We want a robotic lawn mower for people with up to about 1,000 m² of grass and no wish to mow it. It works alone in the daytime, say ten hours, goes home to charge and carries on. It has to pass a 600 mm gap between flower beds, get under shrubs 300 mm off the ground, and be no longer than 700 mm. Keep it under 11 kg, because one person carries it to the shed. Owners should be able to set the cut anywhere from 25 to 50 mm. Reckon with 30% slopes, rain and wet grass, so IP44.

The charging station and its boundary wire already exist. The station gives 28 V at 1.3 A through two sprung contacts, which press in from left and right on faces 74 mm apart, 172 mm above the ground and some 60 mm behind the mower's foremost point. The mower is to be an 18 V machine that draws 25 W on average and mows for an hour per charge. It must notice when it runs into something, from whatever side, and when somebody lifts it. The blades must stand still within 2 s of a lift or of someone hitting the stop. It will be tested to EN 50636-2-107.

We plan 40,000 a year at a works cost of €230 each, without the station. As you know, we mould garden tools. We have no two-shot press and no plastic welding, and the assembly line is people with screwdrivers, so it has to go together that way and come apart again for repair.

---

**What the lawn asks for**

- Slope: at 11 kg the mower weighs 108 N. A 30% slope takes 108 × 0.287 = 31 N, and rolling in grass about 0.15 × 103 = 15.5 N. Shared by two wheels of 110 mm radius, that is 23.3 × 0.11 = 2.6 N·m each.
- Energy: 25 W for an hour is 25 Wh.
- Area: with an hour's mowing and about an hour and a half on charge, ten hours hold four hours of mowing. Each must sweep at least 250 m².
- Handling: if somebody lifts the mower by its shell, each of four supports carries about 108 / 4 = 27 N. That counts the shell's own weight, which they don't carry, as a margin for an uneven share.

**Decisions**

1. **Two driven rear wheels, two casters.** The rear wheels steer by their difference in speed, which saves a steering drive. A single caster would save parts, but with it trailing, the support at the disc's axis would reach only 80 mm to each side. Two swivels 254 mm apart give 153 mm, nearly twice the margin on a side slope. The track is 375 mm, so the shell stays near 510 mm wide.

2. **A light disc with three swinging blades.** A rigid bar that chops grass by mass doesn't fit a 25 W budget. Thin blades, 35 × 18 × 0.6 mm, slice at 241 rad/s × 0.11 m = 26.5 m/s. The swath is 220 mm: at 0.38 m/s it sweeps 0.22 × 0.38 × 3600 = 301 m² an hour. A 150 mm swath gives 205, too little. The 30 W motor drives the disc directly, with no belt or gears. A free-turning skid plate under the disc keeps the ground off the blade screws.

3. **The whole cutting unit slides upright.** On a 150 mm swinging arm, 20 mm up or down would tilt the disc by 7.7° and cut 29 mm higher on one edge of the swath. Instead the motor's cup slides on two 8 mm rods. A dial turns a drum whose helical edge lifts the cup 40 mm in 270°, with nine notches, one for every 5 mm of height. The unit rests on the drum by its own weight, so a bump can push it up, except at the highest setting. A rubber bellows seals it to the floor.

4. **A sealed chassis inside a floating shell.** A sensing bumper at the nose would miss the flanks. Here the whole shell is the bumper. It rides on four sprung posts and moves about 10 mm each way, until a rubber sleeve stops it. The front posts also rise by 10 mm. Magnets on the shell and in these posts work Hall sensors inside the chassis, so the sensing needs no moving cable and no sealed switch.

5. **Halves screwed on a cord.** With no welding, and with repair in mind, a 5 mm sponge cord lies in a 3.6 mm groove, squeezed by 28%, under 14 screws. The lower half is PP-GF30 for stiffness, the upper ASA for weather. Dew will still form through the vent, so the boards are varnished, all but their sockets.

6. **A raised block in the nose for the contacts.** The station's contact height is well above the sloping nose, so the shell rises to a tower 72 mm wide with a steel strip on each upper edge.

7. **A stop that stays stopped.** The button at the console's rear unlatches the display hatch, which springs up. The stop lasts until somebody shuts it. Stop, hatch and lift lines are held low while all is well, so a broken wire also stops the mower.

**Drive, axis by axis**

| Axis | Needed | Given |
|---|---|---|
| Each wheel | 2.6 N·m | 4 N·m rated, 8 peak; gearbox 15 |
| Blade disc | up to about 0.12 N·m in thick grass, less on average; to be tested | 0.12 N·m rated, 0.17 peak |

- The wheel motor turns at 3,300 rpm through 100:1, so the wheel makes 33 rpm.
- The tread's middle overhangs the outer wheel bearing by 31 mm, and the gearbox's bush lies 9.5 mm behind that bearing. With the whole mower on one wheel the bearing takes 108 × 40.5 / 9.5 = 460 N. A 6802 stands more than 1 kN. The bush takes 108 × 31 / 9.5 = 352 N, which the gearbox's supplier has to confirm.
- A caster stem of 8 mm rod, with the whole mower on it, has a lever of 46 mm at its knee: 108 × 46 / 50 mm³ = 99 MPa, about half the yield of 304.

**Power and leads**

- Five 18650 cells give 18 V × 2.1 Ah = 37.8 Wh, half as much again as an hour needs. The pack comes out from below.
- The main board stands across the rear. A nose board has two coils for the boundary wire, and the main board a third.
- The blade motor's lead has slack for 40 mm of travel. The nose and charging leads run in moulded forks.
- The shell's charging lead ends in a sealed M12 plug under the nose.

**Making it at 40,000 a year**

- Shell, chassis, wheels, covers, post parts, motor cup, height drum and blade disc: injection moulded, with drafted walls and ribs thinner than the walls. Slides form the drive ports.
- Treads: moulded round the finished wheel, loaded by hand, since there is no two-shot press.
- Casters: one mould makes all four wheel halves, which the cost aim decides.
- Sockets, boots and bellows: pressed in EPDM, with undercuts that strip off the core.
- Coil springs: wound from stainless wire. Shell's rubber stop: cut from tube. Battery foam: die-cut. Blade screws: headed, with rolled threads.
- Contact strips, skid plate and height detent: stamped. Blades: stamped, hardened and ground.
- Blade hub: die-cast aluminium, turned at the bearing seat and broached to the shaft.
- Caster stems: bent from ground rod and cross-drilled.
- Bought: gearmotors, blade motor, battery, bearings, seals, connectors, keypad and display.

**Putting it together**

1. Fit rods, height drum and cutting unit to the lower chassis, then the bellows from below.
2. Push the wheel drives in from the sides and screw down their plates. Fit the casters.
3. Fit switch, vent, charging socket and boards, and plug in the leads.
4. Build up the lid with keypad, console and posts. Join its lead, lower it on two pilot pins and screw it down.
5. Fit knob, battery, wheels, disc, blades and skid plate.
6. Build up the shell, snap it on to the posts and plug in its lead.

For service the shell's lead is unplugged first, then the shell pulls off. Blades are unscrewed through holes in the skid plate.

**Check against the brief**

- Size: met, about 630 × 510 × 250 mm, within 700 × 600 × 300.
- Mass: met, 9.7 kg of 11.
- Cutting height: met, 20 to 60 mm for 25 to 50, in steps of 5.
- 1,000 m²: met as swept area, about 1,200 m² in ten hours. Paths overlap, so an even finish over the whole lawn may take more than a day; to be tested.
- 30% slope: torque met with both wheels pushing. One wheel pushing alone in a turn needs 5.1 N·m, above the rated 4 but within the peak of 8. Grip on wet grass is to be tested.
- 18 V: met. One hour: met if the 25 W average holds, which is to be tested.
- IP44: to be tested.
- Station: met as drawn, strip faces 73.6 mm apart, centred 57 mm behind the nose and 170 to 176 mm above the ground, for contacts at 172; docking with the shell off centre, or riding 2 mm high, to be tested.
- Collision from any side: missed from behind. The carrying bar ends within a millimetre of the shell's tail, so a wall there hardly moves the shell, and low obstacles meet the wheels. Before release the shell's tail must hang lower, with an opening behind the bar for the carrier's arm, and reach back past bar and wheels by more than its 10 mm of travel; 700 − 630 = 70 mm are free for that and for a hand at the bar. Missed too beside the rear wheels: the shell turns on its four equal posts, so a 10 mm push at the axle moves the only collision magnet, in the nose, by about 1 mm. A second magnet and sensor must go in at the tail. From the front and the forward flanks, to be tested.
- Lift: missed at the tail. The front posts should report after about 5 mm, to be tested. A lift by the tail alone is left to the gyro and the controller. But that is where the bar is: before release, a lift there, by bar or shell, must stop the disc without the controller. The bar is part of the chassis and the rear posts don't rise, so what a sensor there can feel has to be worked out.
- Blades still in 2 s: the motor's windings are shorted; about 1.5 s is expected, to be tested.
- EN 50636-2-107: to be tested, once the misses in collision and lift are cured.
- No welding, no two-shot press: met, with screwed halves and treads moulded round a loaded wheel. 40,000 a year: not shown; mould and assembly times have to be added up. Hand assembly: open. It takes small presses, a heated tip, spanners, clamp pincers and adhesive besides the screwdrivers; whether your line can take them is a question to you.
- Repair: met for most of it, with screws and snaps; the glued keypad, the bellows' clamp and the casters' push-on washers are spent once taken off.
- €230: not costed; parts, moulds and labour must be, before release. The shared caster mould, direct blade drive and Hall sensors serve it.

A weak spot I don't accept:

- The rubber sockets should let go at about 32 N when wet, not far above the 27 N of a lift by the shell. The bar at the tail is the place to carry it. Gripped by one edge, the shell loads two sockets with 108 / 2 = 54 N each and drops the chassis, so before release the two need ties that leave the shell its travel, hold the whole mower before a socket lets go, and still come undone for repair. How long they may be depends on how far a wet socket stretches first, which has to be tried. A front post pulled out of its socket sinks back and no longer reports the lift. The model has none of the changes due before release: it still lacks the lower, longer shell tail with its opening, the second collision sensor, a stiffer skid plate, the stop for a lift at the tail that works without the controller, and these ties.

Weak spots still open:
- All three motors stalled together draw about 7.5 A, above the 6.3 A fuse. The controller must keep their sum below it.
- The skid plate comes close to its yield with the whole mower on its edge. Its 2 mm must grow, or the ring behind it reach further out; how far has to be worked out.

design.py (build123d, millimetres) builds the pieces and their assembly, and ends with product, the parts list, where each made piece names the folder of its shop programs. Its other words: bodies: what moves as one, the first standing still; joins: how the copies of a body hold; joints: a tree, each at 0 in the pose drawn; loops: pins that close a linkage; couples: gears, screws, belts and cables; followers: pushed along until they touch; rolls: how it runs on the floor; springs: their two ends; cables: drawn only; order: each copy with the way it comes from, and how far; show: about six seconds of the product at work; along: threaded on before the wire is fixed; bends: pressed aside as the other moves; yearly: how many are made in a year; spec: the ratings, loads, sizes and flows of such a product; drives: what moves each axis; tools: tool points with their payload. Part 1 of 4:

FILE: design.py
import math
from functools import cache

from build123d import *

# Robotic lawn mower. The nose points to -y and its left side to +x; the origin lies on the ground under the console.

# ---------------------------------------------------------------- sizes: body, cover and ring
DRAFT, RIB_DRAFT, WALL_DRAFT, LEAD_IN = 1, 0.6, 1.5, 0.5
SHUT_OFF_DRAFT = 3  # of an edge along which a mould's halves shut on each other
CORNER_R, THIN_CORNER_R, ROOT_R = 1.6, 1.4, 1  # inside corners: half the wall between walls, and less at ribs and bosses
SKIN_WALL = 3.4
# The body's crown is one smooth sheet over this net: a row for each y, a height for each x.
CROWN_X = (0, 55, 105, 150, 185, 212, 236, 262, 290)
CROWN_NET = {
    -580: (5, 2, -6, -19, -32, -45, -59, -77, -99),
    -525: (75, 70, 57, 40, 25, 10, -6, -25, -49),
    -470: (133, 126, 110, 91, 73, 57, 40, 19, -6),
    -415: (175, 170, 153, 132, 113, 95, 78, 56, 29),
    -355: (203, 199, 186, 166, 146, 128, 110, 87, 61),
    -295: (215, 213, 206, 190, 171, 153, 135, 113, 87),
    -240: (221, 220, 216, 204, 188, 171, 154, 132, 107),
    -195: (224, 223, 221, 212, 198, 182, 165, 144, 122),
    -160: (226, 226, 224, 218, 204, 187, 169, 152, 133),
    -128: (228, 228, 227, 223, 213, 198, 181, 164, 145),
    -95: (230, 230, 229, 228, 225, 217, 204, 183, 158),
    -55: (232, 232, 231, 231, 232, 232, 221, 200, 171),
    -5: (235, 235, 234, 233, 232, 231, 222, 204, 178),
    45: (237, 237, 237, 233, 227, 221, 210, 194, 174),
    92: (238, 238, 238, 234, 224, 211, 197, 181, 163),
    135: (235, 235, 233, 226, 213, 198, 182, 164, 144),
    175: (216, 216, 213, 205, 191, 176, 160, 142, 122)}
# Outlines in plan: the left half, from nose to tail.
BODY_PLAN = ((0, -503), (99, -487), (183, -439), (232, -366), (248, -287), (253, -193), (247, -97), (238, -8), (221, 64), (172, 110), (92, 125), (0, 127))
BODY_LEAN = (5, 7, 13, 14, 8, 5, 2.5, 2, 2, 2, 2, 2)  # of the flank above the band, at each point of the plan
COVER_TIP = (116, -426)
COVER_PLAN = ((0, -466), (58, -456), COVER_TIP, (163, -377), (200, -302), (219, -219), (225, -143),
              (222, -72), (218, -5), (202, 55), (157, 101), (84, 118), (0, 121))
NOTCH_PLAN = ((0, -540), (70, -530), (120, -500), (134, -458), COVER_TIP, (86, -404), (45, -388), (0, -383))
RING_OUTER = ((0, -363), (60, -342), (96, -283), (112, -185), (121, -74), (116, 27), (73, 95), (0, 114))
RING_INNER = ((0, -322), (40, -306), (64, -254), (82, -181), (93, -74), (90, 17), (57, 73), (0, 90))
NOSE_Y = BODY_PLAN[0][1]
RIM_Z, RIM_RISE = 43, math.tan(math.radians(2.5))  # the rim at the nose; it climbs toward the tail
BAND_H, BAND_STEP = 25, 1.6
BUMPER_PROUD, BUMPER_END = 1, ((204, 56), (106, 200))  # the raised nose panel ends in a bevel on this slanted line (x, z)
ARCH = ((-92, 61), (-52, 72), (-27, 100), (-2, 145), (36, 180), (140, 192))  # the flank's edge over the wheel (y, z)
TAIL_HALF, TAIL_Z = 160, 152  # the apron between the wheels
GUSSET_YS, GUSSET_REACH = (-300, -230, -160), 45
COVER_LIFT, COVER_WALL, COVER_GAP, COVER_EDGE, COVER_OPENING = 9, 2.8, 2, 2, 8
# The ring's section: share of the way from its inner to its outer line, growth beyond that, lift over the crown.
RING_SECTION = ((1, 0, 9.1), (1, -0.4, 10.7), (0.55, 0, 12.4), (0.26, 1, 13.4), (0, 0.6, 11.6), (0, 0, 0.6),
                (0, 2.2, 0.6), (0, 2.8, 7.7), (0, 4.3, 9.1), (0.4, 0, 9.15), (0.7, 0, 9.15))
RING_CORNER = (7, (0, 3.27, 8.7))  # after this point of the section, a radius runs through that one to the next
RING_DOT_D, RING_DOT_DEPTH, RING_DOT_PITCH = 3.4, 0.5, 8  # rows of dimples round the ring's front
RING_DOT_ROWS = ((0.42, 26), (0.66, 21), (0.83, 13))  # share of the way across the ring, and dimples to each side
COVER_SCREWS = ((165, -312), (188, -190), (150, 62))
RING_SCREWS = ((44, -333), (103, -150), (74, 76))
WELL_D, WELL_DEPTH = 10, 8  # the screws' wells in the body
TOWER_HALF, TOWER_FOOT, TOWER_KNEE = 36, 56, 24
TOWER_Y, TOWER_Z, TOWER_PITCH = -446, 177, 6.5  # the middle of its roof, and the roof's slope
STRIP_T, STRIP_L, STRIP_W, STRIP_DROP = 0.8, 66, 10, 8
TAB_W, TAB_L, TAB_Y = 6.3, 15, 20  # 6.3 x 0.8 flat plug tabs (DIN 46244)
HOLDER_Z, HOLDER_SCREW, MAGNET_Y, LEAD_Y = 161, (15, -425), -371, -442
FLOAT, FLOAT_PEG_Y, FLOAT_PEG_D = 10, -341, 16  # the body's travel each way, and the peg that ends it
BUFFER_D, BUFFER_BORE, BUFFER_L, BUFFER_Z, BUFFER_SQUEEZE = 26, 15, 16, 158, 2  # the rubber sleeve on that peg
FLAP_END, FLAP_LIFT, FLAP_T, FLAP_PIVOT = -185, 11.6, 3, (-194, 228)  # the hatch over the height knob
DIMPLE_Y, DIMPLE_D = -255, 62
FLAP_FOOT, CATCH_Z, CATCH_MAGNET, CATCH_GAP = (24, -306), 215.5, (6, 3), 0.3  # its feet, and the two magnets that hold it shut
OPENING_Y, SWING_HALF = -207, 83  # the body's opening leaves room for the heel of that hatch
SPRUE_Y, SPRUE_D, DRAIN_D = -217, 5, 6  # drilling out the sprue leaves a drain under that hatch

# ---------------------------------------------------------------- sizes: console
CONSOLE_PLAN = ((76, -142, 4), (85, -40, 500), (76, 42, 70), (0, 92, 70))  # corners (x, y, radius)
CONSOLE_INNER_PLAN = ((*CONSOLE_PLAN[0][:2], 5.2), *CONSOLE_PLAN[1:])  # its front corners are rounder inside
CONSOLE_Z, CONSOLE_TOP, CONSOLE_APEX, CONSOLE_R, CONSOLE_WALL = 217, 250, 50, 1500, 2.8
HATCH_END, HATCH_RIM, HATCH_PIVOT, HATCH_FOOT = 22, 220.5, (-134, 225), (32, 10)
OVAL_Y, OVAL_A, OVAL_B = -4, 57, 76
BUTTON_Y, BUTTON_RIM, BUTTON_PIVOT, BUTTON_ARM_X, BUTTON_SWING = 39, 238.5, (21.5, 223), 15.5, 8
BUTTON_PEG_Y, HOOK_W, HOOK_T, HOOK_BITE, HOOK_H, HOOK_RAMP = 59, 16, 3.6, 1.5, 6.6, 70
BUTTON_SPRING_Y, HATCH_SPRING_Y, SPRING_SEAT_Z, SPRING_SPIGOT_D = 48, 8, 246, 7.8
SMALL_MAGNET = (6, 5)
BEZEL_FRONT, BEZEL_SCREW = 20.7, (54, 34)
PIN_D, LUG_R, LUG_T = 3, 3.6, 4
HATCH_PIN, HATCH_LUG_R, HATCH_LUG_XS, HATCH_STOP_XS = (4, 20), 4.2, (58.5, 70.3), (15, 45)
LCD_Y, LCD_SIZE, KEYPAD_Y, KEYPAD_SIZE = -92, (68, 38), -61, (124, 124)
KEYPAD_TAIL, KEYPAD_SOCKET_X = (-52, -45), -30  # the tail's slot beside the keys, and its socket under the board

# ---------------------------------------------------------------- sizes: chassis
WALL, RIB = 3.2, 2.2
CHASSIS_PLAN = ((62, -385, 14), (84, -335, 16), (128, -312, 14), (128, -250, 14), (104, -222, 16), (104, -100, 16), (140, -72, 14), (140, 54, 14), (110, 86, 14))
HUMP_PLAN = ((136, -30, 10), (136, 51, 10), (107, 82, 10))
SPINE_PLAN = ((30, -305, 20), (62, -225, 30), (62, -120, 8))
SEAL_Z, SEAL_D, GROOVE_W, GROOVE_DEPTH, RIM_W, RIM_H = 148, 5, 6.4, 3.6, 9, 6.4
FLOOR_REAR, FLOOR_FRONT, RAMP_Y, RAMP_R = 62, 104, (-98, -78), 6
DECK_Z, HUMP_Z, SPINE_Z = 156, 180, 203
EAR_OUT, EARS = 11.2, ((-1, 0.75), (0, 0.5), (2, 0.5), (4, 0.25), (5, 0.4), (6, 0.85), (8, 0.17))  # screw ears: side of the plan, share along it
PILOT_PIN_D, PILOT_PIN_H, PILOT_EAR = 6, 22, (5, 0.08)  # two pins lead the lid home before it meets rods, boards and O-ring
HANDLE_HALF, HANDLE_Y, HANDLE_Z = 56, (109, 123), (102, 126)  # the carrying bar
PILOT = {2.2: 1.75, 2.9: 2.3, 3.5: 2.8, 4.2: 3.3}  # cored holes for thread-forming screws
BOSS = {2.2: 5, 2.9: 6.2, 3.5: 7.4, 4.2: 9}
CLEAR = {2.2: 2.7, 2.9: 3.3, 3.5: 3.9, 4.2: 4.6, 3: 3.4, 4: 4.5, 5: 5.5}
BATTERY, BATTERY_Y, BATTERY_SCREW, BATTERY_MID_SCREW = (93, 67, 20), -22, (74, 30), 47  # five 18650 cells side by side
SCOOP = (15, 26, 17)  # room for a finger at each end of the battery
CHIMNEY, CHIMNEY_Y, CHIMNEY_Z, COUPLER = (36, 42), -33, 112, (14, 9.6)  # room for the battery's plug and its slack
SNAP_WALL, BATTERY_COVER_T = 2, 4  # the wall that snap-in parts take
FORK_XS, FORK_YS, FORK_Z, LEAD_D, LEAD_GRIP = (78, 88), (-130, -214), 121, 5, 4.7  # forks that hold the long leads
SWITCH_AT, SWITCH_CUT, VENT_AT, INLET_AT, PLUG_HOLE = (100, 26), (19.4, 12.9), (-100, 26), (22, -338), 12
BOARD_T, FUNNEL = 1.6, (2.6, 6)  # how far to each side the lid's channels catch a board, and over what depth
MAIN_BOARD, MAIN_Y, MAIN_Z = (200, 96), 58, 120
NOSE_BOARD, NOSE_BOARD_Y, NOSE_BOARD_Z = (96, 38), -368, 130
LIFT_BOARD, LIFT_BOARD_X, LIFT_BOARD_Z, LIFT_SCREW_Y = (42, 40), -11, 116, 15
PANEL_BOARD, PANEL_CORNER, PANEL_Y, PANEL_Z, PANEL_SCREWS = (88, 182), 12, -27, 208, ((38, -58), (38, 10), (38, 78))
# Sockets on the boards: x, y and ways (JST XH, 2.5 pitch; for battery and switch JST VH). Only leads with one pin-out share a size of plug.
MAIN_SOCKETS = {"left motor": (48, 20, 8), "right motor": (-48, 20, 8), "blade motor": (-14, 20, 8), "nose": (81.25, 20, 9), "panel": (14.75, 38, 7),
                "battery": (12, -13, 3), "switch": (80, -22, 2), "charge": (80, -2, 2)}
NOSE_SOCKETS = {"main": (-12.75, -6, MAIN_SOCKETS["nose"][2]), "left lift": (-26, 8, 3), "right lift": (26, 8, 3)}
LIFT_SOCKET, PANEL_SOCKET, POWER_SOCKETS = (-25, 0), (17.25, 20), ("battery", "switch")
SOCKET_H, POWER_SOCKET_H, VH_PITCH, PLUG_WAYS = 10, 16.5, 3.96, (2, 3, 7, 8, 9)

# ---------------------------------------------------------------- sizes: wheel drives
AXLE_Y, WHEEL_R, WHEEL_W = -24, 110, 29
WHEEL_X, RIM_R, TREAD_R, LUGS, RIM_START, WEB_Z, HUB_L = 168, 101, 105, 24, 5, 13, 16  # the hub's inner face; heights count outward from there
CAP_R, CAP_T, SLOTS, SLOT_W, SLOT_R, SLOT_ANGLE = 100, 2.5, 5, 12, (34, 88), 22
CAP_BITE, CAP_RETURN, CAP_HOOK_W, PRY_NOTCH = 0.7, 50, 6.2, (5.5, 10)  # the hooks' backs slope, so that the cap can be prised off
PORT_X, PORT_D, PORT_L, PORT_SCREW, PLATE, PLATE_T = 152, 43.4, 15, (28, 20), (75, 59), 4
GEAR_D, GEAR_L, ADAPTER_L, CAN_L, GEAR_PCD, GEAR_RATIO, GEAR_THREAD = 42, 42, 8, 54, 37, 100, 9
SHAFT_D, SHAFT_PLAY, SHAFT_END_D, SHAFT_FLATS = 15, 0.03, 12, 12  # it slips into its outer bearing, with retaining compound; M12 end

# ---------------------------------------------------------------- sizes: casters
CASTER_AT, CASTER_R, CASTER_HALF_W, TYRE_BORE, TRAIL = (127, -360), 48, 20.5, 43.5, 30
STEM_D, STEM_BEND, STEM_OUT, STEM_KNEE, STEM_END, STEM_THREAD = 8, 10, 35, 95, 25, 12
SPACER_L, CASTER_SCREW_R, WASHER_T = 20, 28, 2
STOP_PIN, SHIM = (2.5, 14), (8.2, 14, 1)  # a cross pin and a shim ring make each shoulder on the stem
CASTER_BOSS_Z = (SEAL_Z - GROOVE_DEPTH - SPACER_L - 14, SEAL_Z - GROOVE_DEPTH)

# ---------------------------------------------------------------- sizes: cutting unit, drawn at a height of 40
DISC_Y, CUT_Z, HEIGHT_TRAVEL, SWATH = -200, 40, 20, 220
DISC_R, DISC_TOP, BLADES, BLADE_PIVOT_R, BLADE = 98, 58, 3, 84, (35, 18, 0.6)
SHOULDER_D, SHOULDER_L = 6, 1.2
INSERT_D, INSERT_L = 5.7, 7  # the insert at the root of its knurl, which is 6.3 across and melts into the disc
HUB_SCREW_R, SKID_Z, SKID_R, SKID_T, SKID_SCREW_R, SKID_BEARING = 17, 31.5, 95, 2, 27, (12, 28, 8)
SKID_BEARING_Z = SKID_Z + SKID_T
CUP_R, CUP_Z, MOTOR_Z, MOTOR_D, MOTOR_L, MOTOR_PCD, SPINDLE_D, SPINDLE_END = 32, (59, 166), 76, 52, 54, 36, 8, 35
CUP_FLOOR_T, CUFF_SEAT_R, CUP_BEAD_H = 3.5, 31.2, 2  # the bellows' cuff lies in a groove, behind the bead that this leaves at the cup's end
ROD_AT, ROD_D, ROD_L, SLEEVE_Z, FINGER_Z, FINGER_T = (46, -14), 8, 100, (135.5, 179.5), 148, 4
ROD_FLOAT = 0.6  # the right rod stands in slots, and finds the distance of the cup's sleeves
BELLOWS_R, BELLOWS_WALL, FLANKS, CLAMP_SCREW_R, CLAMP_T = (35.5, 53), 3, 7, 66, 4.6  # the wall is measured along the radius
CUFF_WALL, CUFF_GRIP, BAND = 2.2, 0.3, (5, 0.6)
CAM_Y, CAM_R, CAM_SWEEP, CAM_BASE, CAM_STEPS, KNOB_R, KNOB_TOP = -266, (22.6, 26), 270, 116, 9, 26, 218
DETENT_R, DETENT_Z, DETENT_T, DETENT_W, DETENT_SCREW_X, DETENT_PEG_X = 25, 112, 0.6, 8, 27, 36
DETENT_LIFT, NOTCH_HALF, NOTCH_FLANK = 1.8, 2.2, 30  # how far the cam bends the leaf between two notches
KNOB_BAR_W, DIAL_T = 11, 3

# ---------------------------------------------------------------- sizes: the posts that carry the body
POSTS = {"front": (98, -280, DECK_Z), "rear": (116, 8, HUMP_Z)}
POST_CAP_T, POST_SCREW_Y, POST_SPRING_L, POST_GRIP, POST_LEVER, BALL_D = 2.5, 22, 24, 7, 28, 12
POCKET_D, POCKET_DEPTH, POCKET_SEAL, LIFT, PLUNGER_R, PLUNGER_FLOOR = 26, 32, 29, 10, 12.1, 1
SOCKET_SEAT = (-4, -0.8)  # the body's floor, from the ball's centre
SOCKET_MOUTH_D, SOCKET_MOUTH_Z, SOCKET_FUNNEL_D, SOCKET_BEAD_D = 10, -3.5, 13.5, 24  # the lip under the ball, and the bead over the body's floor
BREATHER_D, BREATHER_Z = 1.5, 19  # the air hole in the ball head's neck
BOOT_WALL, BOOT_FOLD_R, BOOT_FLANKS, BOOT_PITCH = 2.1, (12.3, 18.3), 7, 2.65  # the wall is measured along the radius
BOOT_CUFF_H, BOOT_CUFF_WALL, BOOT_NECK_R, BOOT_LIP_R = 4.5, 3.2, 8.05, 6.6  # it grips the cap's ring and the ball head's collar
BALL_RISE = POST_CAP_T + POST_SPRING_L / 2 + POST_LEVER
SIDES = (1, -1)


# ---------------------------------------------------------------- plain features
def tan(degrees):
    return math.tan(math.radians(degrees))


def polar(r, degrees):
    return r * math.cos(math.radians(degrees)), r * math.sin(math.radians(degrees))


def both(*points):
    """Each point, and its twin on the right side."""
    return [(side * p[0], *p[1:]) for p in points for side in SIDES]


def corners(x, y):
    return both((x, y), (x, -y))


def section(*points):
    """A half section (r, z), to be revolved about z; a third number is the radius of that corner."""
    if any(len(point) > 2 for point in points):
        return Face(Plane.XZ * outline([(*point, 0)[:3] for point in points], 0))
    return Face(Wire.make_polygon([(r, 0, z) for r, z in points]))


def turned(*points):
    return Solid.revolve(section(*points), 360, Axis.Z)


def peg(d, z0, z1, draft=DRAFT, at=(0, 0)):
    """A round boss or core pin of diameter d at z0, which narrows by its draft toward z1."""
    return Pos(*at) * turned((0, z0), (d / 2, z0), (d / 2 - abs(z1 - z0) * tan(draft), z1), (0, z1))


def hole(d, z0, z1, at=(0, 0)):
    return peg(d, z0, z1, 0, at)


def lead_in(d, mouth, way):
    """The chamfer at the mouth of a seat, which runs on up (1) or down (-1)."""
    return peg(d + 2 * LEAD_IN, mouth, mouth + 2 * way * LEAD_IN, 45)


def bearing_seat(d, mouth, end, at=(0, 0)):
    """The seat for a ring of diameter d: it clears the ring by 0.1, and six ribs crush by 0.2 on the diameter."""
    ribs = [hole(1.6, mouth, end, polar(d / 2 + 0.7, angle)) for angle in range(15, 360, 60)]
    return Pos(*at) * hole(d + 0.1, mouth, end).cut(*ribs)


def cored(d, mouth, end, at=(0, 0)):
    """The hole that a tapered core pin leaves, d across at half its depth."""
    return peg(d + abs(end - mouth) * tan(RIB_DRAFT), mouth, end, RIB_DRAFT, at)


def outline(points, z, grow=0):
    """A closed line round corners (x, y, radius) that run anticlockwise, grown by so much."""
    places, runs = [Vector(p[0], p[1], z) for p in points], []
    for k, here in enumerate(places):
        a, b = (here - places[k - 1]).normalized(), (places[(k + 1) % len(places)] - here).normalized()
        turn = math.atan2(a.cross(b).Z, a.dot(b))
        out = Vector(a.Y + b.Y, -a.X - b.X).normalized()
        corner = here + out * (grow / math.cos(turn / 2))
        r = max(points[k][2] + math.copysign(1, turn) * grow, 0.2) if points[k][2] else 0
        reach, sink = r * abs(math.tan(turn / 2)), math.copysign(r / math.cos(turn / 2) - r, turn)
        runs.append((corner - a * reach, corner - out * sink, corner + b * reach) if r else (corner,))
    edges = []
    for run, after in zip(runs, runs[1:] + runs[:1]):
        if len(run) > 1:
            edges.append(Edge.make_three_point_arc(*run))
        edges.append(Edge.make_line(run[-1], after[0]))
    return Wire(edges)


def mirrored(half):
    return [*half, *((-x, y, r) for x, y, r in half[::-1] if x)]


def tapered(points, z0, z1, grow=0, draft=DRAFT):
    """A body on such an outline at z0, which narrows by its draft toward z1."""
    return Solid.make_loft([outline(points, z0, grow), outline(points, z1, grow - abs(z1 - z0) * tan(draft))], ruled=True)


def pad(w, l, z0, z1, r=0, draft=DRAFT, at=(0, 0)):
    return Pos(*at) * tapered([(x * w / 2, y * l / 2, r) for x, y in ((1, -1), (1, 1), (-1, 1), (-1, -1))], z0, z1, 0, draft)


def rib(a, b, z0, z1, t=RIB):
    """A rib from a to b in plan, with its root at z0."""
    run = Vector(b) - Vector(a)
    return Pos(Vector(a) + run / 2) * Rot(0, 0, math.degrees(math.atan2(run.Y, run.X))) * pad(run.length, t, z0, z1, 0, RIB_DRAFT)


def rounded(solid, z, radius=CORNER_R):
    """The solid with a radius on its edges at z."""
    return solid.fillet(radius, [edge for edge in solid.edges() if all(abs((edge @ t).Z - z) < 0.01 for t in (0, 0.5, 1))])


def inside_corners(solid):
    """The edges at which two faces of the solid meet in a sharp inside corner."""
    sides = {}
    for face in solid.faces():
        for edge in face.edges():
            sides.setdefault(edge, []).append(face)

    def hollow(edge, faces):
        a, b = (face.normal_at(edge @ 0.4) for face in faces)
        return a.get_angle(b) > 20 and solid.is_inside(edge @ 0.4 + (a - b).normalized() * 0.05)
    return [edge for edge, faces in sides.items() if len(faces) == 2 and edge.length > 0.01 and hollow(edge, faces)]


def blended(first, *more, radius=CORNER_R, where=lambda middle: True):
    """The features as one solid, with a radius in each inside corner, or in those whose middle lies so."""
    whole = first.fuse(*more).solid()
    return whole.fillet(radius, [edge for edge in inside_corners(whole) if where(edge @ 0.5)])


def rooted(feature, z, radius=CORNER_R):
    """A wall, boss or rib that stands on a face at z, with a radius round its foot."""
    box = feature.bounding_box()
    ground = pad(box.size.X + 20, box.size.Y + 20, z, z - math.copysign(1, box.center().Z - z), 0, 0, (box.center().X, box.center().Y))
    return blended(ground, *feature.solids(), radius=radius) - ground


def across(points, x0, x1):
    """A side view (y, z) drawn out from x0 to x1."""
    return Solid.extrude(Face(Wire.make_polygon([(x0, y, z) for y, z in points])), (x1 - x0, 0, 0))


def cheek(points, x, t, z_root, draft=RIB_DRAFT):
    """A side view (y, z) as a wall at x, t thick at z_root and drafted away from there."""
    return Solid.make_loft([Wire.make_polygon([(x + side * (t / 2 - abs(z - z_root) * tan(draft)), y, z) for y, z in points]) for side in SIDES], ruled=True)


def cross_pin(d, axis, x0, x1):
    """A pin or its hole along x, at axis (y, z)."""
    return Solid.make_cylinder(d / 2, abs(x1 - x0), Plane((min(x0, x1), *axis), z_dir=(1, 0, 0)))


def eye(axis, z_root, r=LUG_R):
    """The side view of a lug round axis (y, z), with its root at z_root."""
    (y, z), way = axis, 1 if axis[1] > z_root else -1
    foot = r + abs(z - z_root) * tan(3)
    return [(y + foot, z_root), *((y + u, z + way * v) for u, v in (polar(r, a) for a in range(0, 181, 30))), (y - foot, z_root)]


def face_groove(z, way, bore=44):
    """The groove for an O-ring of that bore and a cord of 2 in a face at z; it runs on up (1) or down (-1)."""
    r = bore / 2
    return turned((r - 0.3, z), (r + 2.5, z), (r + 2.4, z + 1.55 * way), (r - 0.2, z + 1.55 * way))


def slot(d, play, z0, z1, draft=0, at=(0, 0)):
    """A hole of diameter d at z0 that is drawn out by play each way along x."""
    def line(r, z):
        return Wire([edge for s in SIDES for edge in (Edge.make_three_point_arc((s * play, -s * r, z), (s * (play + r), 0, z), (s * play, s * r, z)),
                                                      Edge.make_line((s * play, s * r, z), (-s * play, s * r, z)))])
    return Pos(*at) * Solid.make_loft([line(d / 2, z0), line(d / 2 - abs(z1 - z0) * tan(draft), z1)], ruled=True)


# ---------------------------------------------------------------- curved forms
def blend(values, t):
    """The uniform cubic B-spline over values, for t from 0 to 1."""
    s = t * (len(values) - 3)
    i = max(0, min(int(s), len(values) - 4))
    f = s - i
    weights = ((1 - f) ** 3, 3 * f ** 3 - 6 * f * f + 4, -3 * f ** 3 + 3 * f * f + 3 * f + 1, f ** 3)
    return sum(w * v for w, v in zip(weights, values[i:i + 4])) / 6


def crown_point(u, v, lift=0):
    """A point of the crown, lifted along its normal."""
    def on(u, v):
        heights = [blend(row[:0:-1] + row, u) for row in CROWN_NET.values()]
        return Vector(blend([-x for x in CROWN_X[:0:-1]] + list(CROWN_X), u), blend(list(CROWN_NET), v), blend(heights, v))
    point = on(u, v)
    return point + (on(u + 1e-5, v) - point).normalized().cross((on(u, v + 1e-5) - point).normalized()).normalized() * lift


@cache
def crown_z(x, y, lift=0):
    """The height of the lifted crown over a place in plan."""
    u = v = 0.5
    for _ in range(60):
        point = crown_point(u, v, lift)
        if math.hypot(x - point.X, y - point.Y) < 0.01:
            break
        u, v = u + (x - point.X) / 600, v + (y - point.Y) / 660
    return point.Z


@cache
def under_crown(lift, us=(0, 1), vs=(0, 1), steps=28):
    """All that lies under the crown, or under a patch of it, lifted by so much."""
    net = [[crown_point(us[0] + (us[1] - us[0]) * i / steps, vs[0] + (vs[1] - vs[0]) * j / steps, lift) for j in range(steps + 1)] for i in range(steps + 1)]
    return Solid.extrude(Face.make_surface_from_array_of_points(net, tol=0.02, min_deg=3, max_deg=3), (0, 0, -300))


def on_crown(points, lift):
    return [Vector(p.X, p.Y, crown_z(round(abs(p.X), 6), round(p.Y, 6), lift)) for p in points]


def loop(points):
    """A smooth closed line through points that start on the centre line, in six runs."""
    count, step = len(points), len(points) // 6
    ways = [((points[(k + 1) % count] - points[k - 1]) * 8 - points[(k + 2) % count] + points[k - 2]) / 12 for k in range(count)]
    return Wire([Edge.make_spline((points + points)[k:k + step + 1], [ways[k], ways[(k + step) % count]],
                                  parameters=list(range(step + 1)), scale=False) for k in range(0, count, step)])


@cache
def stations(plan):
    """Points and outward normals all round a symmetric outline, from the tail on: three to each of its own."""
    points = [Vector(p) for p in (*plan[::-1], *((-x, y) for x, y in plan[1:-1]))]
    poles, count = list(points), len(points)
    for k in list(range(count)) * 20:
        poles[k] = (points[k] * 6 - poles[k - 1] - poles[(k + 1) % count]) / 4

    def at(t):
        return Vector(*(blend([tuple(p)[i] for p in (poles[-1], *poles, *poles[:2])], t) for i in (0, 1)))
    return [(at(t), (at(t + 1e-5) - at(t - 1e-5)).normalized().cross(Vector(0, 0, -1))) for t in (k / (3 * count) for k in range(3 * count))]


def oval(grow, z0=185, z1=270):
    """A plug on the ring's inner line, grown by so much."""
    return Solid.extrude(Face(loop([p + n * grow + Vector(0, 0, z0) for p, n in stations(RING_INNER)])), (0, 0, z1 - z0))


def rim_z(y):
    return RIM_Z + (y - NOSE_Y) * RIM_RISE


def flank(depth, band=True):
    """The body's upright walls as a solid, so much under their outer face."""
    leans = [BODY_LEAN[-2], *BODY_LEAN[::-1], *BODY_LEAN[1:], BODY_LEAN[-2]]
    rings, places = [[], [], [], []], stations(BODY_PLAN)
    for k, (p, n) in enumerate(places):
        knee = BAND_H - depth / 2
        top = -BAND_STEP - (260 - rim_z(p.Y) - knee) * tan(blend(leans, k / len(places)))
        for ring, grow, z in zip(rings, (40 * tan(DRAFT), 0, -BAND_STEP, top), (knee - 40, knee, knee + 3 * band, None)):
            point = p + n * (grow - depth)
            ring.append(Vector(point.X, point.Y, 263 if z is None else rim_z(point.Y) + z))
    return Solid.make_loft([loop(ring) for ring in (rings if band else rings[2:])], ruled=True)


TOWER_ROOF = Pos(0, TOWER_Y, TOWER_Z) * Rot(TOWER_PITCH, 0, 0)


def tower(depth):
    """The charging tower, so much under its outer face; its flanks flare out into the crown."""
    def slice_at(y, knee):
        x = TOWER_HALF - depth
        brow = [(x - 0.4, -depth)] if depth else [(x - 1.2, 0), (x - 0.4, -0.8)]
        half = [*brow, (x - 0.4 + knee * tan(WALL_DRAFT), -depth - 0.8 - knee), (TOWER_FOOT - depth, -110)]
        return Wire.make_polygon([(x, y, z) for x, z in half + [(-x, z) for x, z in half[::-1]]])
    return TOWER_ROOF * Solid.make_loft([slice_at(-90, 2 * TOWER_KNEE), slice_at(85, TOWER_KNEE / 4)], ruled=True)


def well_z(x, y):
    """The floor of a screw's well in the body."""
    return round(crown_z(abs(x), y) - WELL_DEPTH)


@cache
def hull(depth):
    """The body as a solid, so much under its outer face, with the wells for screws and sockets."""
    walls = flank(depth)
    if not depth:
        front = Face(Wire.make_polygon([(x, NOSE_Y - 10, z) for x, z in (*BUMPER_END, *((-x, z) for x, z in BUMPER_END[::-1]))]))
        walls += flank(-BUMPER_PROUD, band=False) & Solid.extrude(front, (0, 140, 0))
    sunk = depth * WALL / SKIN_WALL

    def well(d, floor, radius, *at):
        return rounded(peg(d + 2 * sunk, floor - sunk, 255, -DRAFT, at), floor - sunk, radius)
    wells = [well(WELL_D, well_z(x, y), ROOT_R, x, y) for x, y in both(*COVER_SCREWS, *RING_SCREWS)]
    wells += [well(30, z + BALL_RISE + SOCKET_SEAT[1], CORNER_R, x, y) for x, y, z in both(*POSTS.values())]
    return walls & (under_crown(-depth).cut(*wells) + tower(depth))


def below_rim(lift=0):
    """What lies under the body's lower edge: the rim, the wheel arches and the apron."""
    (y0, _), *arch = ARCH
    arch = [Vector(-400, y - lift, z + lift) for y, z in ((y0, rim_z(y0 - lift)), *arch)]
    ends = [arch[-1], *(Vector(-400, y, z) for y, z in ((600, arch[-1].Z), (600, -90), (-900, -90), (-900, rim_z(-900) + lift))), arch[0]]
    edge = Edge.make_spline(arch, tangents=[(0, 1, RIM_RISE), (0, 1, 0)], scale=False)
    side = Solid.extrude(Face(Wire([edge, *(Edge.make_line(a, b) for a, b in zip(ends, ends[1:]))])), (800, 0, 0))
    return side - pad(2 * (TAIL_HALF - lift), 700, 200, TAIL_Z + lift, 0, 3, (0, 400))


def cover_runs(inset):
    """The cover's outline, so much inside its edge: from the right tip round the tail to the left tip, and back through the notch."""
    edge, notch = stations(COVER_PLAN), stations(NOTCH_PLAN)
    e, n = (3 * (len(plan) - 1 - plan.index(COVER_TIP)) for plan in (COVER_PLAN, NOTCH_PLAN))
    a, b = edge[e][1], -notch[n][1]
    tip = Vector(COVER_TIP) - (a + b) * (inset / (1 + a.dot(b)))
    other = Vector(-tip.X, tip.Y)
    return ([other, *(edge[k][0] - edge[k][1] * inset for k in range(1 - e, e)), tip],
            [tip, *(notch[k][0] + notch[k][1] * inset for k in range(n - 1, -n, -1)), other])


@cache
def cover_form(depth):
    """The top cover as a solid that reaches far down, so much under its outer face; its edge is drafted and broken."""
    lift, edge, floor = COVER_LIFT - depth, COVER_EDGE - depth / 2, 110 - depth
    knee = [on_crown(run, lift - edge) for run in cover_runs(depth)]
    brow = [on_crown(run, lift + edge / 2) for run in cover_runs(depth + 1.5 * edge)]
    foot = [[Vector(p.X, p.Y, floor) + (q - p) * ((k.Z - floor) * tan(2)) for p, q, k in zip(*runs)] for runs in zip(cover_runs(depth), cover_runs(depth - 1), knee)]
    head = [[Vector(p.X, p.Y, 270) for p in run] for run in brow]
    wires = [Wire([Edge.make_spline(run, parameters=list(range(len(run)))) for run in ring]) for ring in (foot, knee, brow, head)]
    return Solid.make_loft(wires, ruled=True) & under_crown(lift)


def ring_line(share, grow, lift):
    return on_crown([(p + n * grow) * (1 - share) + (q + m * grow) * share for (p, n), (q, m) in zip(stations(RING_INNER), stations(RING_OUTER))], lift)


def under_flap(depth):
    return under_crown(FLAP_LIFT - depth, (0.36, 0.64), (0.2, 0.48), 8)


def under_console(depth):
    """The console's domed top as a solid, so much under its outer face."""
    r = CONSOLE_R - depth
    arc = Edge.make_three_point_arc(*((x, 0, z) for z, x in (polar(r, a) for a in (-5, 0, 5))))
    side = Face(Wire([arc, *Wire.make_polygon([arc @ 1, (arc @ 1) - Vector(0, 0, 90), (arc @ 0) - Vector(0, 0, 90), arc @ 0], close=False).edges()]))
    return Pos(0, CONSOLE_APEX, CONSOLE_TOP - CONSOLE_R) * Rot(-4, 0, 0) * Solid.revolve(side, 14, Axis.X)


def console_form(depth, y0=-200, y1=200, plan=CONSOLE_PLAN):
    """The console between two cuts across it, so much under its outer face."""
    keep = across([(y0, 190), (y1, 190), (y1 - 70 * tan(DRAFT), 260), (y0 + 70 * tan(SHUT_OFF_DRAFT), 260)], -120, 120)
    return tapered(mirrored(plan), 200, 258, 17 * tan(WALL_DRAFT) - depth, WALL_DRAFT) & keep & under_console(depth)


def console_room(y1=200):
    """The inside of the display hatch or of the bezel, with a radius in each corner."""
    room = console_form(CONSOLE_WALL, y1=y1, plan=CONSOLE_INNER_PLAN).solid()
    room = room.fillet(2 * THIN_CORNER_R, [edge for edge in room.edges() if edge.center().Y > y1 - 2 and 210 < edge.center().Z < 235]) if y1 < 200 else room
    return room.fillet(THIN_CORNER_R, room.faces().sort_by(Axis.Z)[-1].edges())


def ellipse(grow, z0, z1, draft=0, shift=0):
    """A body on the console's oval, grown by so much at z0."""
    return Solid.make_loft([Wire([Edge.make_ellipse(OVAL_B + g, OVAL_A + g, Plane((0, OVAL_Y + shift, z), x_dir=(0, -1, 0), z_dir=(0, 0, 1)))])
                            for z, g in ((z0, grow), (z1, grow - abs(z1 - z0) * tan(draft)))], ruled=True)


# ---------------------------------------------------------------- the floating body
STRIPS = [TOWER_ROOF * Rot(0, 0, turn) * Pos(TOWER_HALF + STRIP_T - STRIP_W / 2, 0, 0) for turn in (0, 180)]
KNOB_OPENING = 2 * (KNOB_R + FLOAT + 3)


def tab_slots():
    """The slots for the charging strips' tabs, each with a lead-in; adhesive holds the strips and seals the slots."""
    x = (STRIP_T - STRIP_W) / 2
    return [strip * slot for strip in STRIPS for y in (-TAB_Y, TAB_Y)
            for slot in (pad(STRIP_T + 0.1, TAB_W + 0.2, 1, -SKIN_WALL - 1, 0, 0, (x, y)), pad(3 * STRIP_T + 0.2, TAB_W + 1.8, 0.2, -STRIP_T, 0, 30, (x, y)))]


def console_opening(grow=0):
    """The body's opening for the console; its front end is wider, where the knob hatch's heel swings through."""
    heel = pad(2 * (SWING_HALF + grow), 40, 180, 280, 2, 0, (0, OPENING_Y - grow + 20))
    return oval(0.5 + grow) & pad(300, 400, 180, 280, 0, 0, (0, OPENING_Y + 210)), heel


def body_room():
    """The inside of the body, with a radius in the tower's corners and where the crown meets the flanks and the wells."""
    room = hull(SKIN_WALL).solid()

    def crown():
        return max((face for face in room.faces() if face.center().Z > 150), key=lambda face: face.area)

    def in_tower(middle):
        return 1 < abs(middle.X) < TOWER_FOOT and middle.Y < TOWER_Y + 46 and middle.Z > 100
    shoulder = [edge for edge in crown().outer_wire().edges() if abs((edge @ 0.5).X) > TOWER_FOOT]
    room = room.fillet(CORNER_R, [*(edge for edge in room.edges() if in_tower(edge @ 0.5)), *shoulder])
    return room.fillet(THIN_CORNER_R, [edge for wire in crown().inner_wires() for edge in wire.edges()])


def make_body(drilled=True):
    gussets = [Pos(0, y, 0) * Rot(0, 0, -90 * side) * cheek([(262, 112), (262, 215), (248 - GUSSET_REACH, 215),
        (248 - GUSSET_REACH + 2, crown_z(205, y) - 8), (238, 112)], 0, 3, 215)
               for y in GUSSET_YS for side in SIDES]
    bosses = [peg(BOSS[4.2], HOLDER_Z + WALL, 190, -RIB_DRAFT, at) for at in both(HOLDER_SCREW)]
    with BuildPart() as body:
        add(hull(0))
        add(body_room().cut(*gussets, *bosses), mode=Mode.SUBTRACT)
        add(below_rim(), mode=Mode.SUBTRACT)
        add(peg(CATCH_MAGNET[0] + 3.6, CATCH_Z - 6.5, CATCH_Z, at=FLAP_FOOT))
        add([peg(CATCH_MAGNET[0] + 0.1, CATCH_Z - CATCH_MAGNET[1] - CATCH_GAP, CATCH_Z, -DRAFT, FLAP_FOOT), *console_opening(), hole(KNOB_OPENING, 195, 240, (0, CAM_Y)),
             *(hole(CLEAR[3.5], well_z(x, y) - 6, well_z(x, y) + 1, (x, y)) for x, y in both(*COVER_SCREWS, *RING_SCREWS)),
             *(hole(22, z + BALL_RISE - 8, z + BALL_RISE, (x, y)) for x, y, z in both(*POSTS.values())),
             *(cored(PILOT[3.5], HOLDER_Z, HOLDER_Z + 14.5, at) for at in both(HOLDER_SCREW)),
             *tab_slots()], mode=Mode.SUBTRACT)
        if drilled:
            add(hole(DRAIN_D, 200, 240, (0, SPRUE_Y)), mode=Mode.SUBTRACT)
    return body.part


def make_top_cover():
    room = cover_form(COVER_WALL).cut(*(peg(BOSS[3.5], well_z(x, y), 255, -RIB_DRAFT, (x, y)) for x, y in both(*COVER_SCREWS)))
    with BuildPart() as cover:
        add(cover_form(0) - under_crown(COVER_GAP))
        add([peg(BOSS[3.5] - 0.4, well_z(x, y), crown_z(abs(x), y, COVER_GAP + 2), -RIB_DRAFT, (x, y)) for x, y in both(*COVER_SCREWS)])
        add(room, mode=Mode.SUBTRACT)
        add([oval(COVER_OPENING), *(hole(WELL_D, 190, 260, at) for at in both(*RING_SCREWS)),
             *(cored(PILOT[3.5], well_z(x, y) - 1, well_z(x, y) + 14, (x, y)) for x, y in both(*COVER_SCREWS))], mode=Mode.SUBTRACT)
    return cover.part


def ring_dots(skin):
    """Shallow dimples in staggered rows, which thin out toward the middle of the ring's sides."""
    r = (RING_DOT_D ** 2 / 4 + RING_DOT_DEPTH ** 2) / (2 * RING_DOT_DEPTH)
    dot = Pos(0, 0, r - RING_DOT_DEPTH) * Rot(0, -90, 0) * Solid.make_sphere(r)
    middle = loop(ring_line(0.5, 0, 0)).length
    for row, (share, count) in enumerate(RING_DOT_ROWS):
        line = loop(ring_line(share, 0, 0))
        for k in range(-count, count + 1 - row % 2):
            over = line @ (0.5 + (k + row % 2 / 2) * RING_DOT_PITCH / middle)
            at, normal = max(skin.find_intersection_points(Axis(over, (0, 0, 1))), key=lambda hit: hit[0].Z)
            yield Plane(at, z_dir=normal if normal.Z > 0 else -normal) * dot


def make_ring():
    lines, (corner, through) = [loop(ring_line(*point)) for point in RING_SECTION], RING_CORNER
    bands = [[Face.make_surface_from_curves(*pair) for pair in zip(a.edges(), b.edges())] for a, b in zip(lines, lines[1:] + lines[:1])]
    bands[corner] = Shell.make_loft([lines[corner], loop(ring_line(*through)), lines[corner + 1]]).faces()
    with BuildPart() as ring:
        add(Solid(Shell([face for band in bands for face in band])).fix())
        add(list(ring_dots(ring.solid())), mode=Mode.SUBTRACT)
        add([peg(BOSS[3.5], well_z(x, y), crown_z(abs(x), y, COVER_LIFT + 1.8), -RIB_DRAFT, (x, y)) for x, y in both(*RING_SCREWS)])
        add([*(cored(PILOT[3.5], well_z(x, y), well_z(x, y) + 17.5, (x, y)) for x, y in both(*RING_SCREWS)),
             cross_pin(PIN_D + 0.2, FLAP_PIVOT, -86, 86)], mode=Mode.SUBTRACT)
    return ring.part


FLAP_LUG_X = 76
FLAP_PLAN = ((80, -400, 0), (80, FLAP_PIVOT[0] - 4, 0), (77.4, FLAP_END, 0))  # its heel narrows, to swing past the ring


def make_knob_hatch():
    dimple = Pos(0, DIMPLE_Y, crown_z(0, DIMPLE_Y, FLAP_LIFT)) * Rot(5.6, 0, 0)
    with BuildPart() as hatch:
        add(oval(-0.6) & tapered(mirrored(FLAP_PLAN), 180, 280, 0, 0) & under_flap(0))
        add(under_flap(FLAP_T), mode=Mode.SUBTRACT)
        add([cheek(eye(FLAP_PIVOT, root := crown_z(FLAP_LUG_X, FLAP_PIVOT[0], FLAP_LIFT - 1.6)), side * FLAP_LUG_X, LUG_T, root) for side in SIDES])
        root, (catch, foot) = crown_z(*FLAP_FOOT, FLAP_LIFT - 1.5), both(FLAP_FOOT)
        add([peg(CATCH_MAGNET[0] + 3.6, root, CATCH_Z, at=catch), peg(4, root, crown_z(*FLAP_FOOT) + 0.5, at=foot)])
        add([peg(CATCH_MAGNET[0] + 0.1, CATCH_Z + CATCH_MAGNET[1] + CATCH_GAP, CATCH_Z, -DRAFT, catch),
             dimple * turned((0, -0.5), (DIMPLE_D / 2 - 12, -0.6), (DIMPLE_D / 2 - 5, -1.5), (DIMPLE_D / 2 + 4, 0.5), (0, 0.5)),
             hole(26, 200, 240, (0, RING_INNER[0][1] - 7)),  # finger notch
             cross_pin(PIN_D - 0.04, FLAP_PIVOT, -86, 86)], mode=Mode.SUBTRACT)
    return hatch.part


def make_charging_strip():
    t, half = STRIP_T, STRIP_W / 2
    with BuildPart() as strip:
        with BuildSketch(Plane.XZ):
            with Locations((0, t)):
                RectangleRounded(STRIP_W, 40, 2 * t, align=(Align.CENTER, Align.MAX))
            RectangleRounded(STRIP_W - 2 * t, 40, t, align=(Align.CENTER, Align.MAX), mode=Mode.SUBTRACT)
        extrude(amount=STRIP_L / 2, both=True)
        add([pad(STRIP_W, 80, t - STRIP_DROP, -60, 0, 0, (half, 0)), pad(20, 80, t - TAB_L, -60, 0, 0)], mode=Mode.SUBTRACT)
        gaps = ((-40, -TAB_Y - TAB_W / 2), (-TAB_Y + TAB_W / 2, TAB_Y - TAB_W / 2), (TAB_Y + TAB_W / 2, 40))
        add([pad(6 * t, b - a, 2, -60, 0, 0, (-half, (a + b) / 2)) for a, b in gaps], mode=Mode.SUBTRACT)
    return strip.part


def make_contact_holder():
    """Grips the charging lead in a slot, carries the collision magnet, and ends the body's travel on the lid's buffer."""
    top, window = HOLDER_Z + WALL, BUFFER_D + 2 * (FLOAT - BUFFER_SQUEEZE)
    with BuildPart() as holder:
        add(tapered(mirrored(((22, LEAD_Y - 9, 6), (window / 2 + 5, FLOAT_PEG_Y + window / 2 + 3.5, 23))), HOLDER_Z, top))
        add([peg(15, top, top + 4, at=(0, MAGNET_Y)), peg(window + 5, top, top + 4, at=(0, FLOAT_PEG_Y)), peg(10, top, top + 4, at=(0, LEAD_Y)),
             *(rib((x, -412), (x, MAGNET_Y), top, top + 3.5) for x in (-5, 5))])
        mouth = [(-LEAD_GRIP, LEAD_Y - 10, 0), (LEAD_GRIP, LEAD_Y - 10, 0), (2, LEAD_Y - 6, 0), (2, LEAD_Y, 0), (-2, LEAD_Y, 0), (-2, LEAD_Y - 6, 0)]
        add([hole(10.1, HOLDER_Z, HOLDER_Z + 5, (0, MAGNET_Y)), peg(window, HOLDER_Z, top + 4, -RIB_DRAFT, (0, FLOAT_PEG_Y)),
             peg(LEAD_GRIP, HOLDER_Z, top + 4, -RIB_DRAFT, (0, LEAD_Y)), tapered(mouth, HOLDER_Z, top + 4, 0, -RIB_DRAFT),
             *(hole(CLEAR[3.5], HOLDER_Z, top, at) for at in both(HOLDER_SCREW))], mode=Mode.SUBTRACT)
    return holder.part


def make_buffer():
    """A length of rubber tube, stretched over the lid's peg."""
    with BuildPart() as buffer:
        with BuildSketch():
            Circle(BUFFER_D / 2)
            Circle(BUFFER_BORE / 2, mode=Mode.SUBTRACT)
        extrude(amount=BUFFER_L)
    return buffer.part


def make_socket():
    """EPDM of 75 Shore A. Its lip carries the chassis when the mower is lifted by its body, and lets the ball go at a firm pull."""
    (low, high), mouth, bead = SOCKET_SEAT, SOCKET_MOUTH_D / 2, SOCKET_BEAD_D / 2
    with BuildPart() as socket:
        revolve(section((0, 8.5), (4, 8.3), (7.5, 5), (9, 2), (bead - 1, 2), (bead, high + 0.6), (bead, high - 0.05),
                        (11, high), (11, low), (15, low + 0.05), (15, low - 1.5),
                        (SOCKET_FUNNEL_D / 2, low - 2.5), (mouth, SOCKET_MOUTH_Z), (mouth, 0), (0, 0)), Axis.Z)
        Sphere(BALL_D / 2, mode=Mode.SUBTRACT)
    return socket.part


# ---------------------------------------------------------------- the posts, from the lid's face up
GRIP = ((5.28, 0), (5.1, 0.8), (5.1, POST_GRIP - 2.8), (5.28, POST_GRIP - 2.2), (5.28, POST_GRIP - 1.8), (4.7, POST_GRIP))  # the spring's coils open over the bead, and grip
SPIGOT = [(r, POST_CAP_T + z) for r, z in GRIP]


def post_plate():
    return tapered([(0, -POST_SCREW_Y - 12, 6), (23, 0, 17), (0, POST_SCREW_Y + 12, 6), (-23, 0, 17)], 0, POST_CAP_T)


def post_screws():
    return [hole(CLEAR[3.5], 0, POST_CAP_T, (0, side * POST_SCREW_Y)) for side in SIDES]

def make_post_cap():
    end = -POCKET_DEPTH + 3 + LIFT
    with BuildPart() as cap:
        add([post_plate(), peg(19.2, 0, end, RIB_DRAFT), peg(POCKET_D - 0.4, 0, -1.5), peg(26, POST_CAP_T, POST_CAP_T + 4)])
        add([peg(14.5, end, POST_CAP_T, -0.5), peg(22, POST_CAP_T + 4, POST_CAP_T), *post_screws()], mode=Mode.SUBTRACT)
    return cap.part


FOOT_BORE = peg(5, 0, POST_CAP_T + POST_GRIP - 2)


def make_post_foot():
    with BuildPart() as foot:
        add([post_plate(), peg(26, POST_CAP_T, POST_CAP_T + 4)])
        add([peg(22, POST_CAP_T + 4, POST_CAP_T), *post_screws()], mode=Mode.SUBTRACT)
        add(turned((0, POST_CAP_T), *SPIGOT, (0, POST_CAP_T + POST_GRIP)))
        add(FOOT_BORE, mode=Mode.SUBTRACT)
    return foot.part


PLUNGER_BORE = peg(SMALL_MAGNET[0] + 0.1, PLUNGER_FLOOR - POCKET_DEPTH, POST_CAP_T + POST_GRIP + 60, -0.5)


def make_plunger():
    """Its magnet drops in from above on to a closed floor, so that it always rises with the plunger."""
    low, top = -POCKET_DEPTH, POST_CAP_T + POST_GRIP
    with BuildPart() as plunger:
        revolve(section((0, low), (3, low), (PLUNGER_R, low + 0.3, 1), (PLUNGER_R, low + 2.95), (7.1, low + 3.1), (6.8, POST_CAP_T - 0.05), *SPIGOT, (0, top)), Axis.Z)
        add(PLUNGER_BORE, mode=Mode.SUBTRACT)
    return plunger.part


def make_ball_head():
    """Its origin is the middle of the spring under it. Boot and pocket breathe through its bore and a hole in its neck, in the shelter of the socket."""
    seat = POST_SPRING_L / 2
    with BuildPart() as head:
        revolve(section((0, seat - POST_GRIP - 0.3), *((r, seat - z) for r, z in GRIP[::-1]), (8.5, seat + 0.15), (8.5, seat + 3),
                        (5, seat + 3.4), (3.9, POST_LEVER - 7), (3.9, POST_LEVER), (0, POST_LEVER)), Axis.Z)
        with Locations((0, 0, POST_LEVER)):
            Sphere(BALL_D / 2)
        add([peg(4.9, 0, POST_LEVER + 3.5, RIB_DRAFT), cross_pin(BREATHER_D, (0, BREATHER_Z), 0, BALL_D / 2)], mode=Mode.SUBTRACT)
    return head.part


BOOT_LINE = [(BOOT_FOLD_R[0], 0), *((BOOT_FOLD_R[k % 2], BOOT_CUFF_H + k * BOOT_PITCH) for k in range(BOOT_FLANKS + 1))]
BOOT_SLOPE = BOOT_PITCH / (BOOT_FOLD_R[1] - BOOT_FOLD_R[0])


def boot_roof_z(r):
    """The underside of the boot's last flank, which runs on inward to its neck."""
    return BOOT_LINE[-1][1] + (BOOT_FOLD_R[1] - r) * BOOT_SLOPE


BOOT_TOP = boot_roof_z(BOOT_NECK_R - BOOT_WALL)


def make_post_boot():
    """Its thin flanks let the plunger rise under the chassis's weight alone; the ball head's collar takes it along by its lip."""
    skirt, low, collar = BOOT_NECK_R + BOOT_WALL, POST_SPRING_L + 0.2, POST_SPRING_L + 3
    neck = [(skirt, boot_roof_z(skirt)), (skirt, low), (BOOT_NECK_R + LEAD_IN, low), (BOOT_NECK_R, low + LEAD_IN), (BOOT_NECK_R, collar + 0.05),
            (BOOT_LIP_R, collar + 0.25), (BOOT_LIP_R, BOOT_TOP), (BOOT_NECK_R, BOOT_TOP)]
    cuff = [(BOOT_FOLD_R[0] + BOOT_CUFF_WALL, z) for z in (BOOT_CUFF_H + (BOOT_CUFF_WALL - BOOT_WALL) * BOOT_SLOPE, 0)]
    with BuildPart() as boot:
        revolve(section(*BOOT_LINE, *neck, *((r + BOOT_WALL, z) for r, z in BOOT_LINE[:1:-1]), *cuff), Axis.Z)
    return boot.part


def make_spring(outer, wire, length):
    with BuildPart() as spring:
        with BuildSketch():
            Circle(outer / 2)
            Circle(outer / 2 - wire, mode=Mode.SUBTRACT)
        extrude(amount=length)
    return spring.part


# Outer diameter, wire and fitted length.
POST_SPRING = (14, 2, POST_SPRING_L)
LIFT_SPRING = (22.5, 1, POCKET_DEPTH - 3 - 1.5)
CONSOLE_SPRING = (9, 0.8, SPRING_SEAT_Z - CONSOLE_Z)


# ---------------------------------------------------------------- the console
HOOK_TIP = HATCH_END - 0.9 - HOOK_BITE
BUTTON_PEG_Z = CONSOLE_Z + (BUTTON_PEG_Y + 4.5 - BUTTON_PIVOT[0]) * tan(BUTTON_SWING)
BUTTON_ARM_BACK = [(BUTTON_PIVOT[0] + y, z) for y, z in ((9, BUTTON_RIM), (2, BUTTON_PIVOT[1] + 6), (-6.3, BUTTON_PIVOT[1] + 6))]


def below_hatch(lift=0):
    """What lies under the display hatch's edge, which is cut back round its pins and over the stop button's pivot."""
    y, z = HATCH_PIVOT
    edge = across([(-400, z + 5 + lift), (y - 4.5 + lift, z + 5 + lift), (y - 4.2 + lift, z - 1.5 + lift),
                   (y - 2 + lift, HATCH_RIM + lift), (400, HATCH_RIM + lift), (400, 100), (-400, 100)], -400, 400)
    return edge + pad(2 * (BUTTON_ARM_X + 10 + lift), 200, HATCH_RIM - 1, BUTTON_PIVOT[1] + 9 + lift, 0, 3, (0, HATCH_END + 94))


def hook_window():
    return Pos(0, HATCH_END, BUTTON_RIM + 3.4) * Rot(90, 0, 0) * pad(HOOK_W + 4, 9.4, -90, 5, 0, 0.5)


def spring_seat(y):
    """A flat and a cone under the console's top, for the upper end of a spring; the cone stands back a little, since it swings."""
    return [peg(10.2, SPRING_SEAT_Z + 2, SPRING_SEAT_Z, 5, (0, y)), peg(4.4, SPRING_SEAT_Z, SPRING_SEAT_Z - 4.5, 10, (0, y + 0.6))]


def magnet_seat(z, at, top):
    """The cores of a tube that takes a small magnet in its lower end."""
    d, h = SMALL_MAGNET
    return [peg(d + 0.2, z, z + h, RIB_DRAFT, at), peg(d - 0.6, z, top, 0.5, at)]


def make_display_hatch():
    with BuildPart() as hatch:
        add(console_form(0, y1=HATCH_END))
        add([console_room(HATCH_END - CONSOLE_WALL), below_hatch()], mode=Mode.SUBTRACT)
        add(ellipse(1, 230, 260) - ellipse(-1, 229, 261) - under_console(1), mode=Mode.SUBTRACT)  # the oval's groove
        add([*(peg(9.4, CONSOLE_TOP - 2.4, CONSOLE_Z, 0.5, at) for at in both(HATCH_FOOT)), *spring_seat(HATCH_SPRING_Y)])
        add([*(core for at in both(HATCH_FOOT) for core in magnet_seat(CONSOLE_Z, at, CONSOLE_TOP - 4)),
             cross_pin(HATCH_PIN[0] + 0.2, HATCH_PIVOT, -90, 90), hook_window()], mode=Mode.SUBTRACT)
    return hatch.part


def make_bezel():
    with BuildPart() as bezel:
        add(console_form(0, y0=BEZEL_FRONT))
        add([console_room(), pad(300, 300, CONSOLE_Z, 180, 0, 0)], mode=Mode.SUBTRACT)
        add([peg(BOSS[3.5], CONSOLE_TOP - 2.6, CONSOLE_Z, RIB_DRAFT, at) for at in both(BEZEL_SCREW)])
        add([ellipse(0, 244, 260) & pad(200, 100, 240, 270, 0, 0, (0, BUTTON_Y + 50)),
             *(core for at in both(BEZEL_SCREW) for core in (cored(PILOT[3.5], CONSOLE_Z, CONSOLE_Z + 13, at),
                 peg(2.6, CONSOLE_Z + 13, CONSOLE_TOP - 4, RIB_DRAFT, at)))], mode=Mode.SUBTRACT)
    return bezel.part


def make_stop_button():
    """It rocks on a pin: its hook lets the hatch go, and its magnet comes down toward the sensor under the lid, which reads it at rest too."""
    def form(depth):
        front = BUTTON_Y + 0.8 + depth
        return ellipse(-0.8 - depth, BUTTON_RIM, 255, WALL_DRAFT, -1.8) & across([(front, 230), (99, 230), (99, 260), (front + 0.6, 260)],
            -70, 70) & under_console(depth)
    y, z = BUTTON_PIVOT
    with BuildPart() as button:
        add(form(0))
        add(form(CONSOLE_WALL), mode=Mode.SUBTRACT)
        arm = [(y - 6, CONSOLE_Z), (y - 3, CONSOLE_Z), (y + 4, z - 3), (BUTTON_Y + 7, BUTTON_RIM), (BUTTON_Y + 7.4, 248.5),
               (BUTTON_Y + 2.5, 248.5), (BUTTON_Y + 2.5, BUTTON_RIM), *BUTTON_ARM_BACK]
        add([cheek(arm, side * BUTTON_ARM_X, 3, 248.5) for side in SIDES])
        crest = HOOK_TIP + (HOOK_H - 0.5) / tan(HOOK_RAMP)
        add(cheek([(HOOK_TIP, BUTTON_RIM), (BUTTON_Y + 2, BUTTON_RIM), (BUTTON_Y + 2, BUTTON_RIM + HOOK_T), (crest + 2, BUTTON_RIM + HOOK_T),
                   (crest + 1.4, BUTTON_RIM + HOOK_H), (crest, BUTTON_RIM + HOOK_H), (HOOK_TIP, BUTTON_RIM + 0.5)], 0, HOOK_W, BUTTON_RIM))
        add([peg(9.4, 248.5, BUTTON_PEG_Z, 0.5, (0, BUTTON_PEG_Y)), *spring_seat(BUTTON_SPRING_Y)])
        add([*magnet_seat(BUTTON_PEG_Z, (0, BUTTON_PEG_Y), 246.5), cross_pin(PIN_D + 0.2, BUTTON_PIVOT, -30, 30)], mode=Mode.SUBTRACT)
    return button.part


# ---------------------------------------------------------------- the sealed chassis
CHASSIS = mirrored(CHASSIS_PLAN)
PORTS = [Plane((side * PORT_X, AXLE_Y, WHEEL_R), x_dir=(0, 1, 0), z_dir=(side, 0, 0)).location for side in SIDES]
CLAMP_SCREWS = [(x, DISC_Y + y) for x, y in (polar(CLAMP_SCREW_R, a) for a in range(0, 360, 60))]
COVER_HOLES = [*corners(*BATTERY_SCREW), *((0, side * BATTERY_MID_SCREW) for side in SIDES)]
BATTERY_SCREWS = [(x, BATTERY_Y + y) for x, y in COVER_HOLES]
RODS = both((ROD_AT[0], DISC_Y + ROD_AT[1]))
ROD_TOP = FLOOR_FRONT + WALL + ROD_L
LIFT_SCREWS = [(x, y + side * LIFT_SCREW_Y) for x, y, _ in both(POSTS["front"]) for side in SIDES]
DETENT_Y = CAM_Y - DETENT_R
CASTER_SHELF = [(62, CASTER_AT[1] - 12, 0), (CASTER_AT[0] + 27, CASTER_AT[1] - 17.5, 16), (120, -312, 0), (62, -312, 0)]
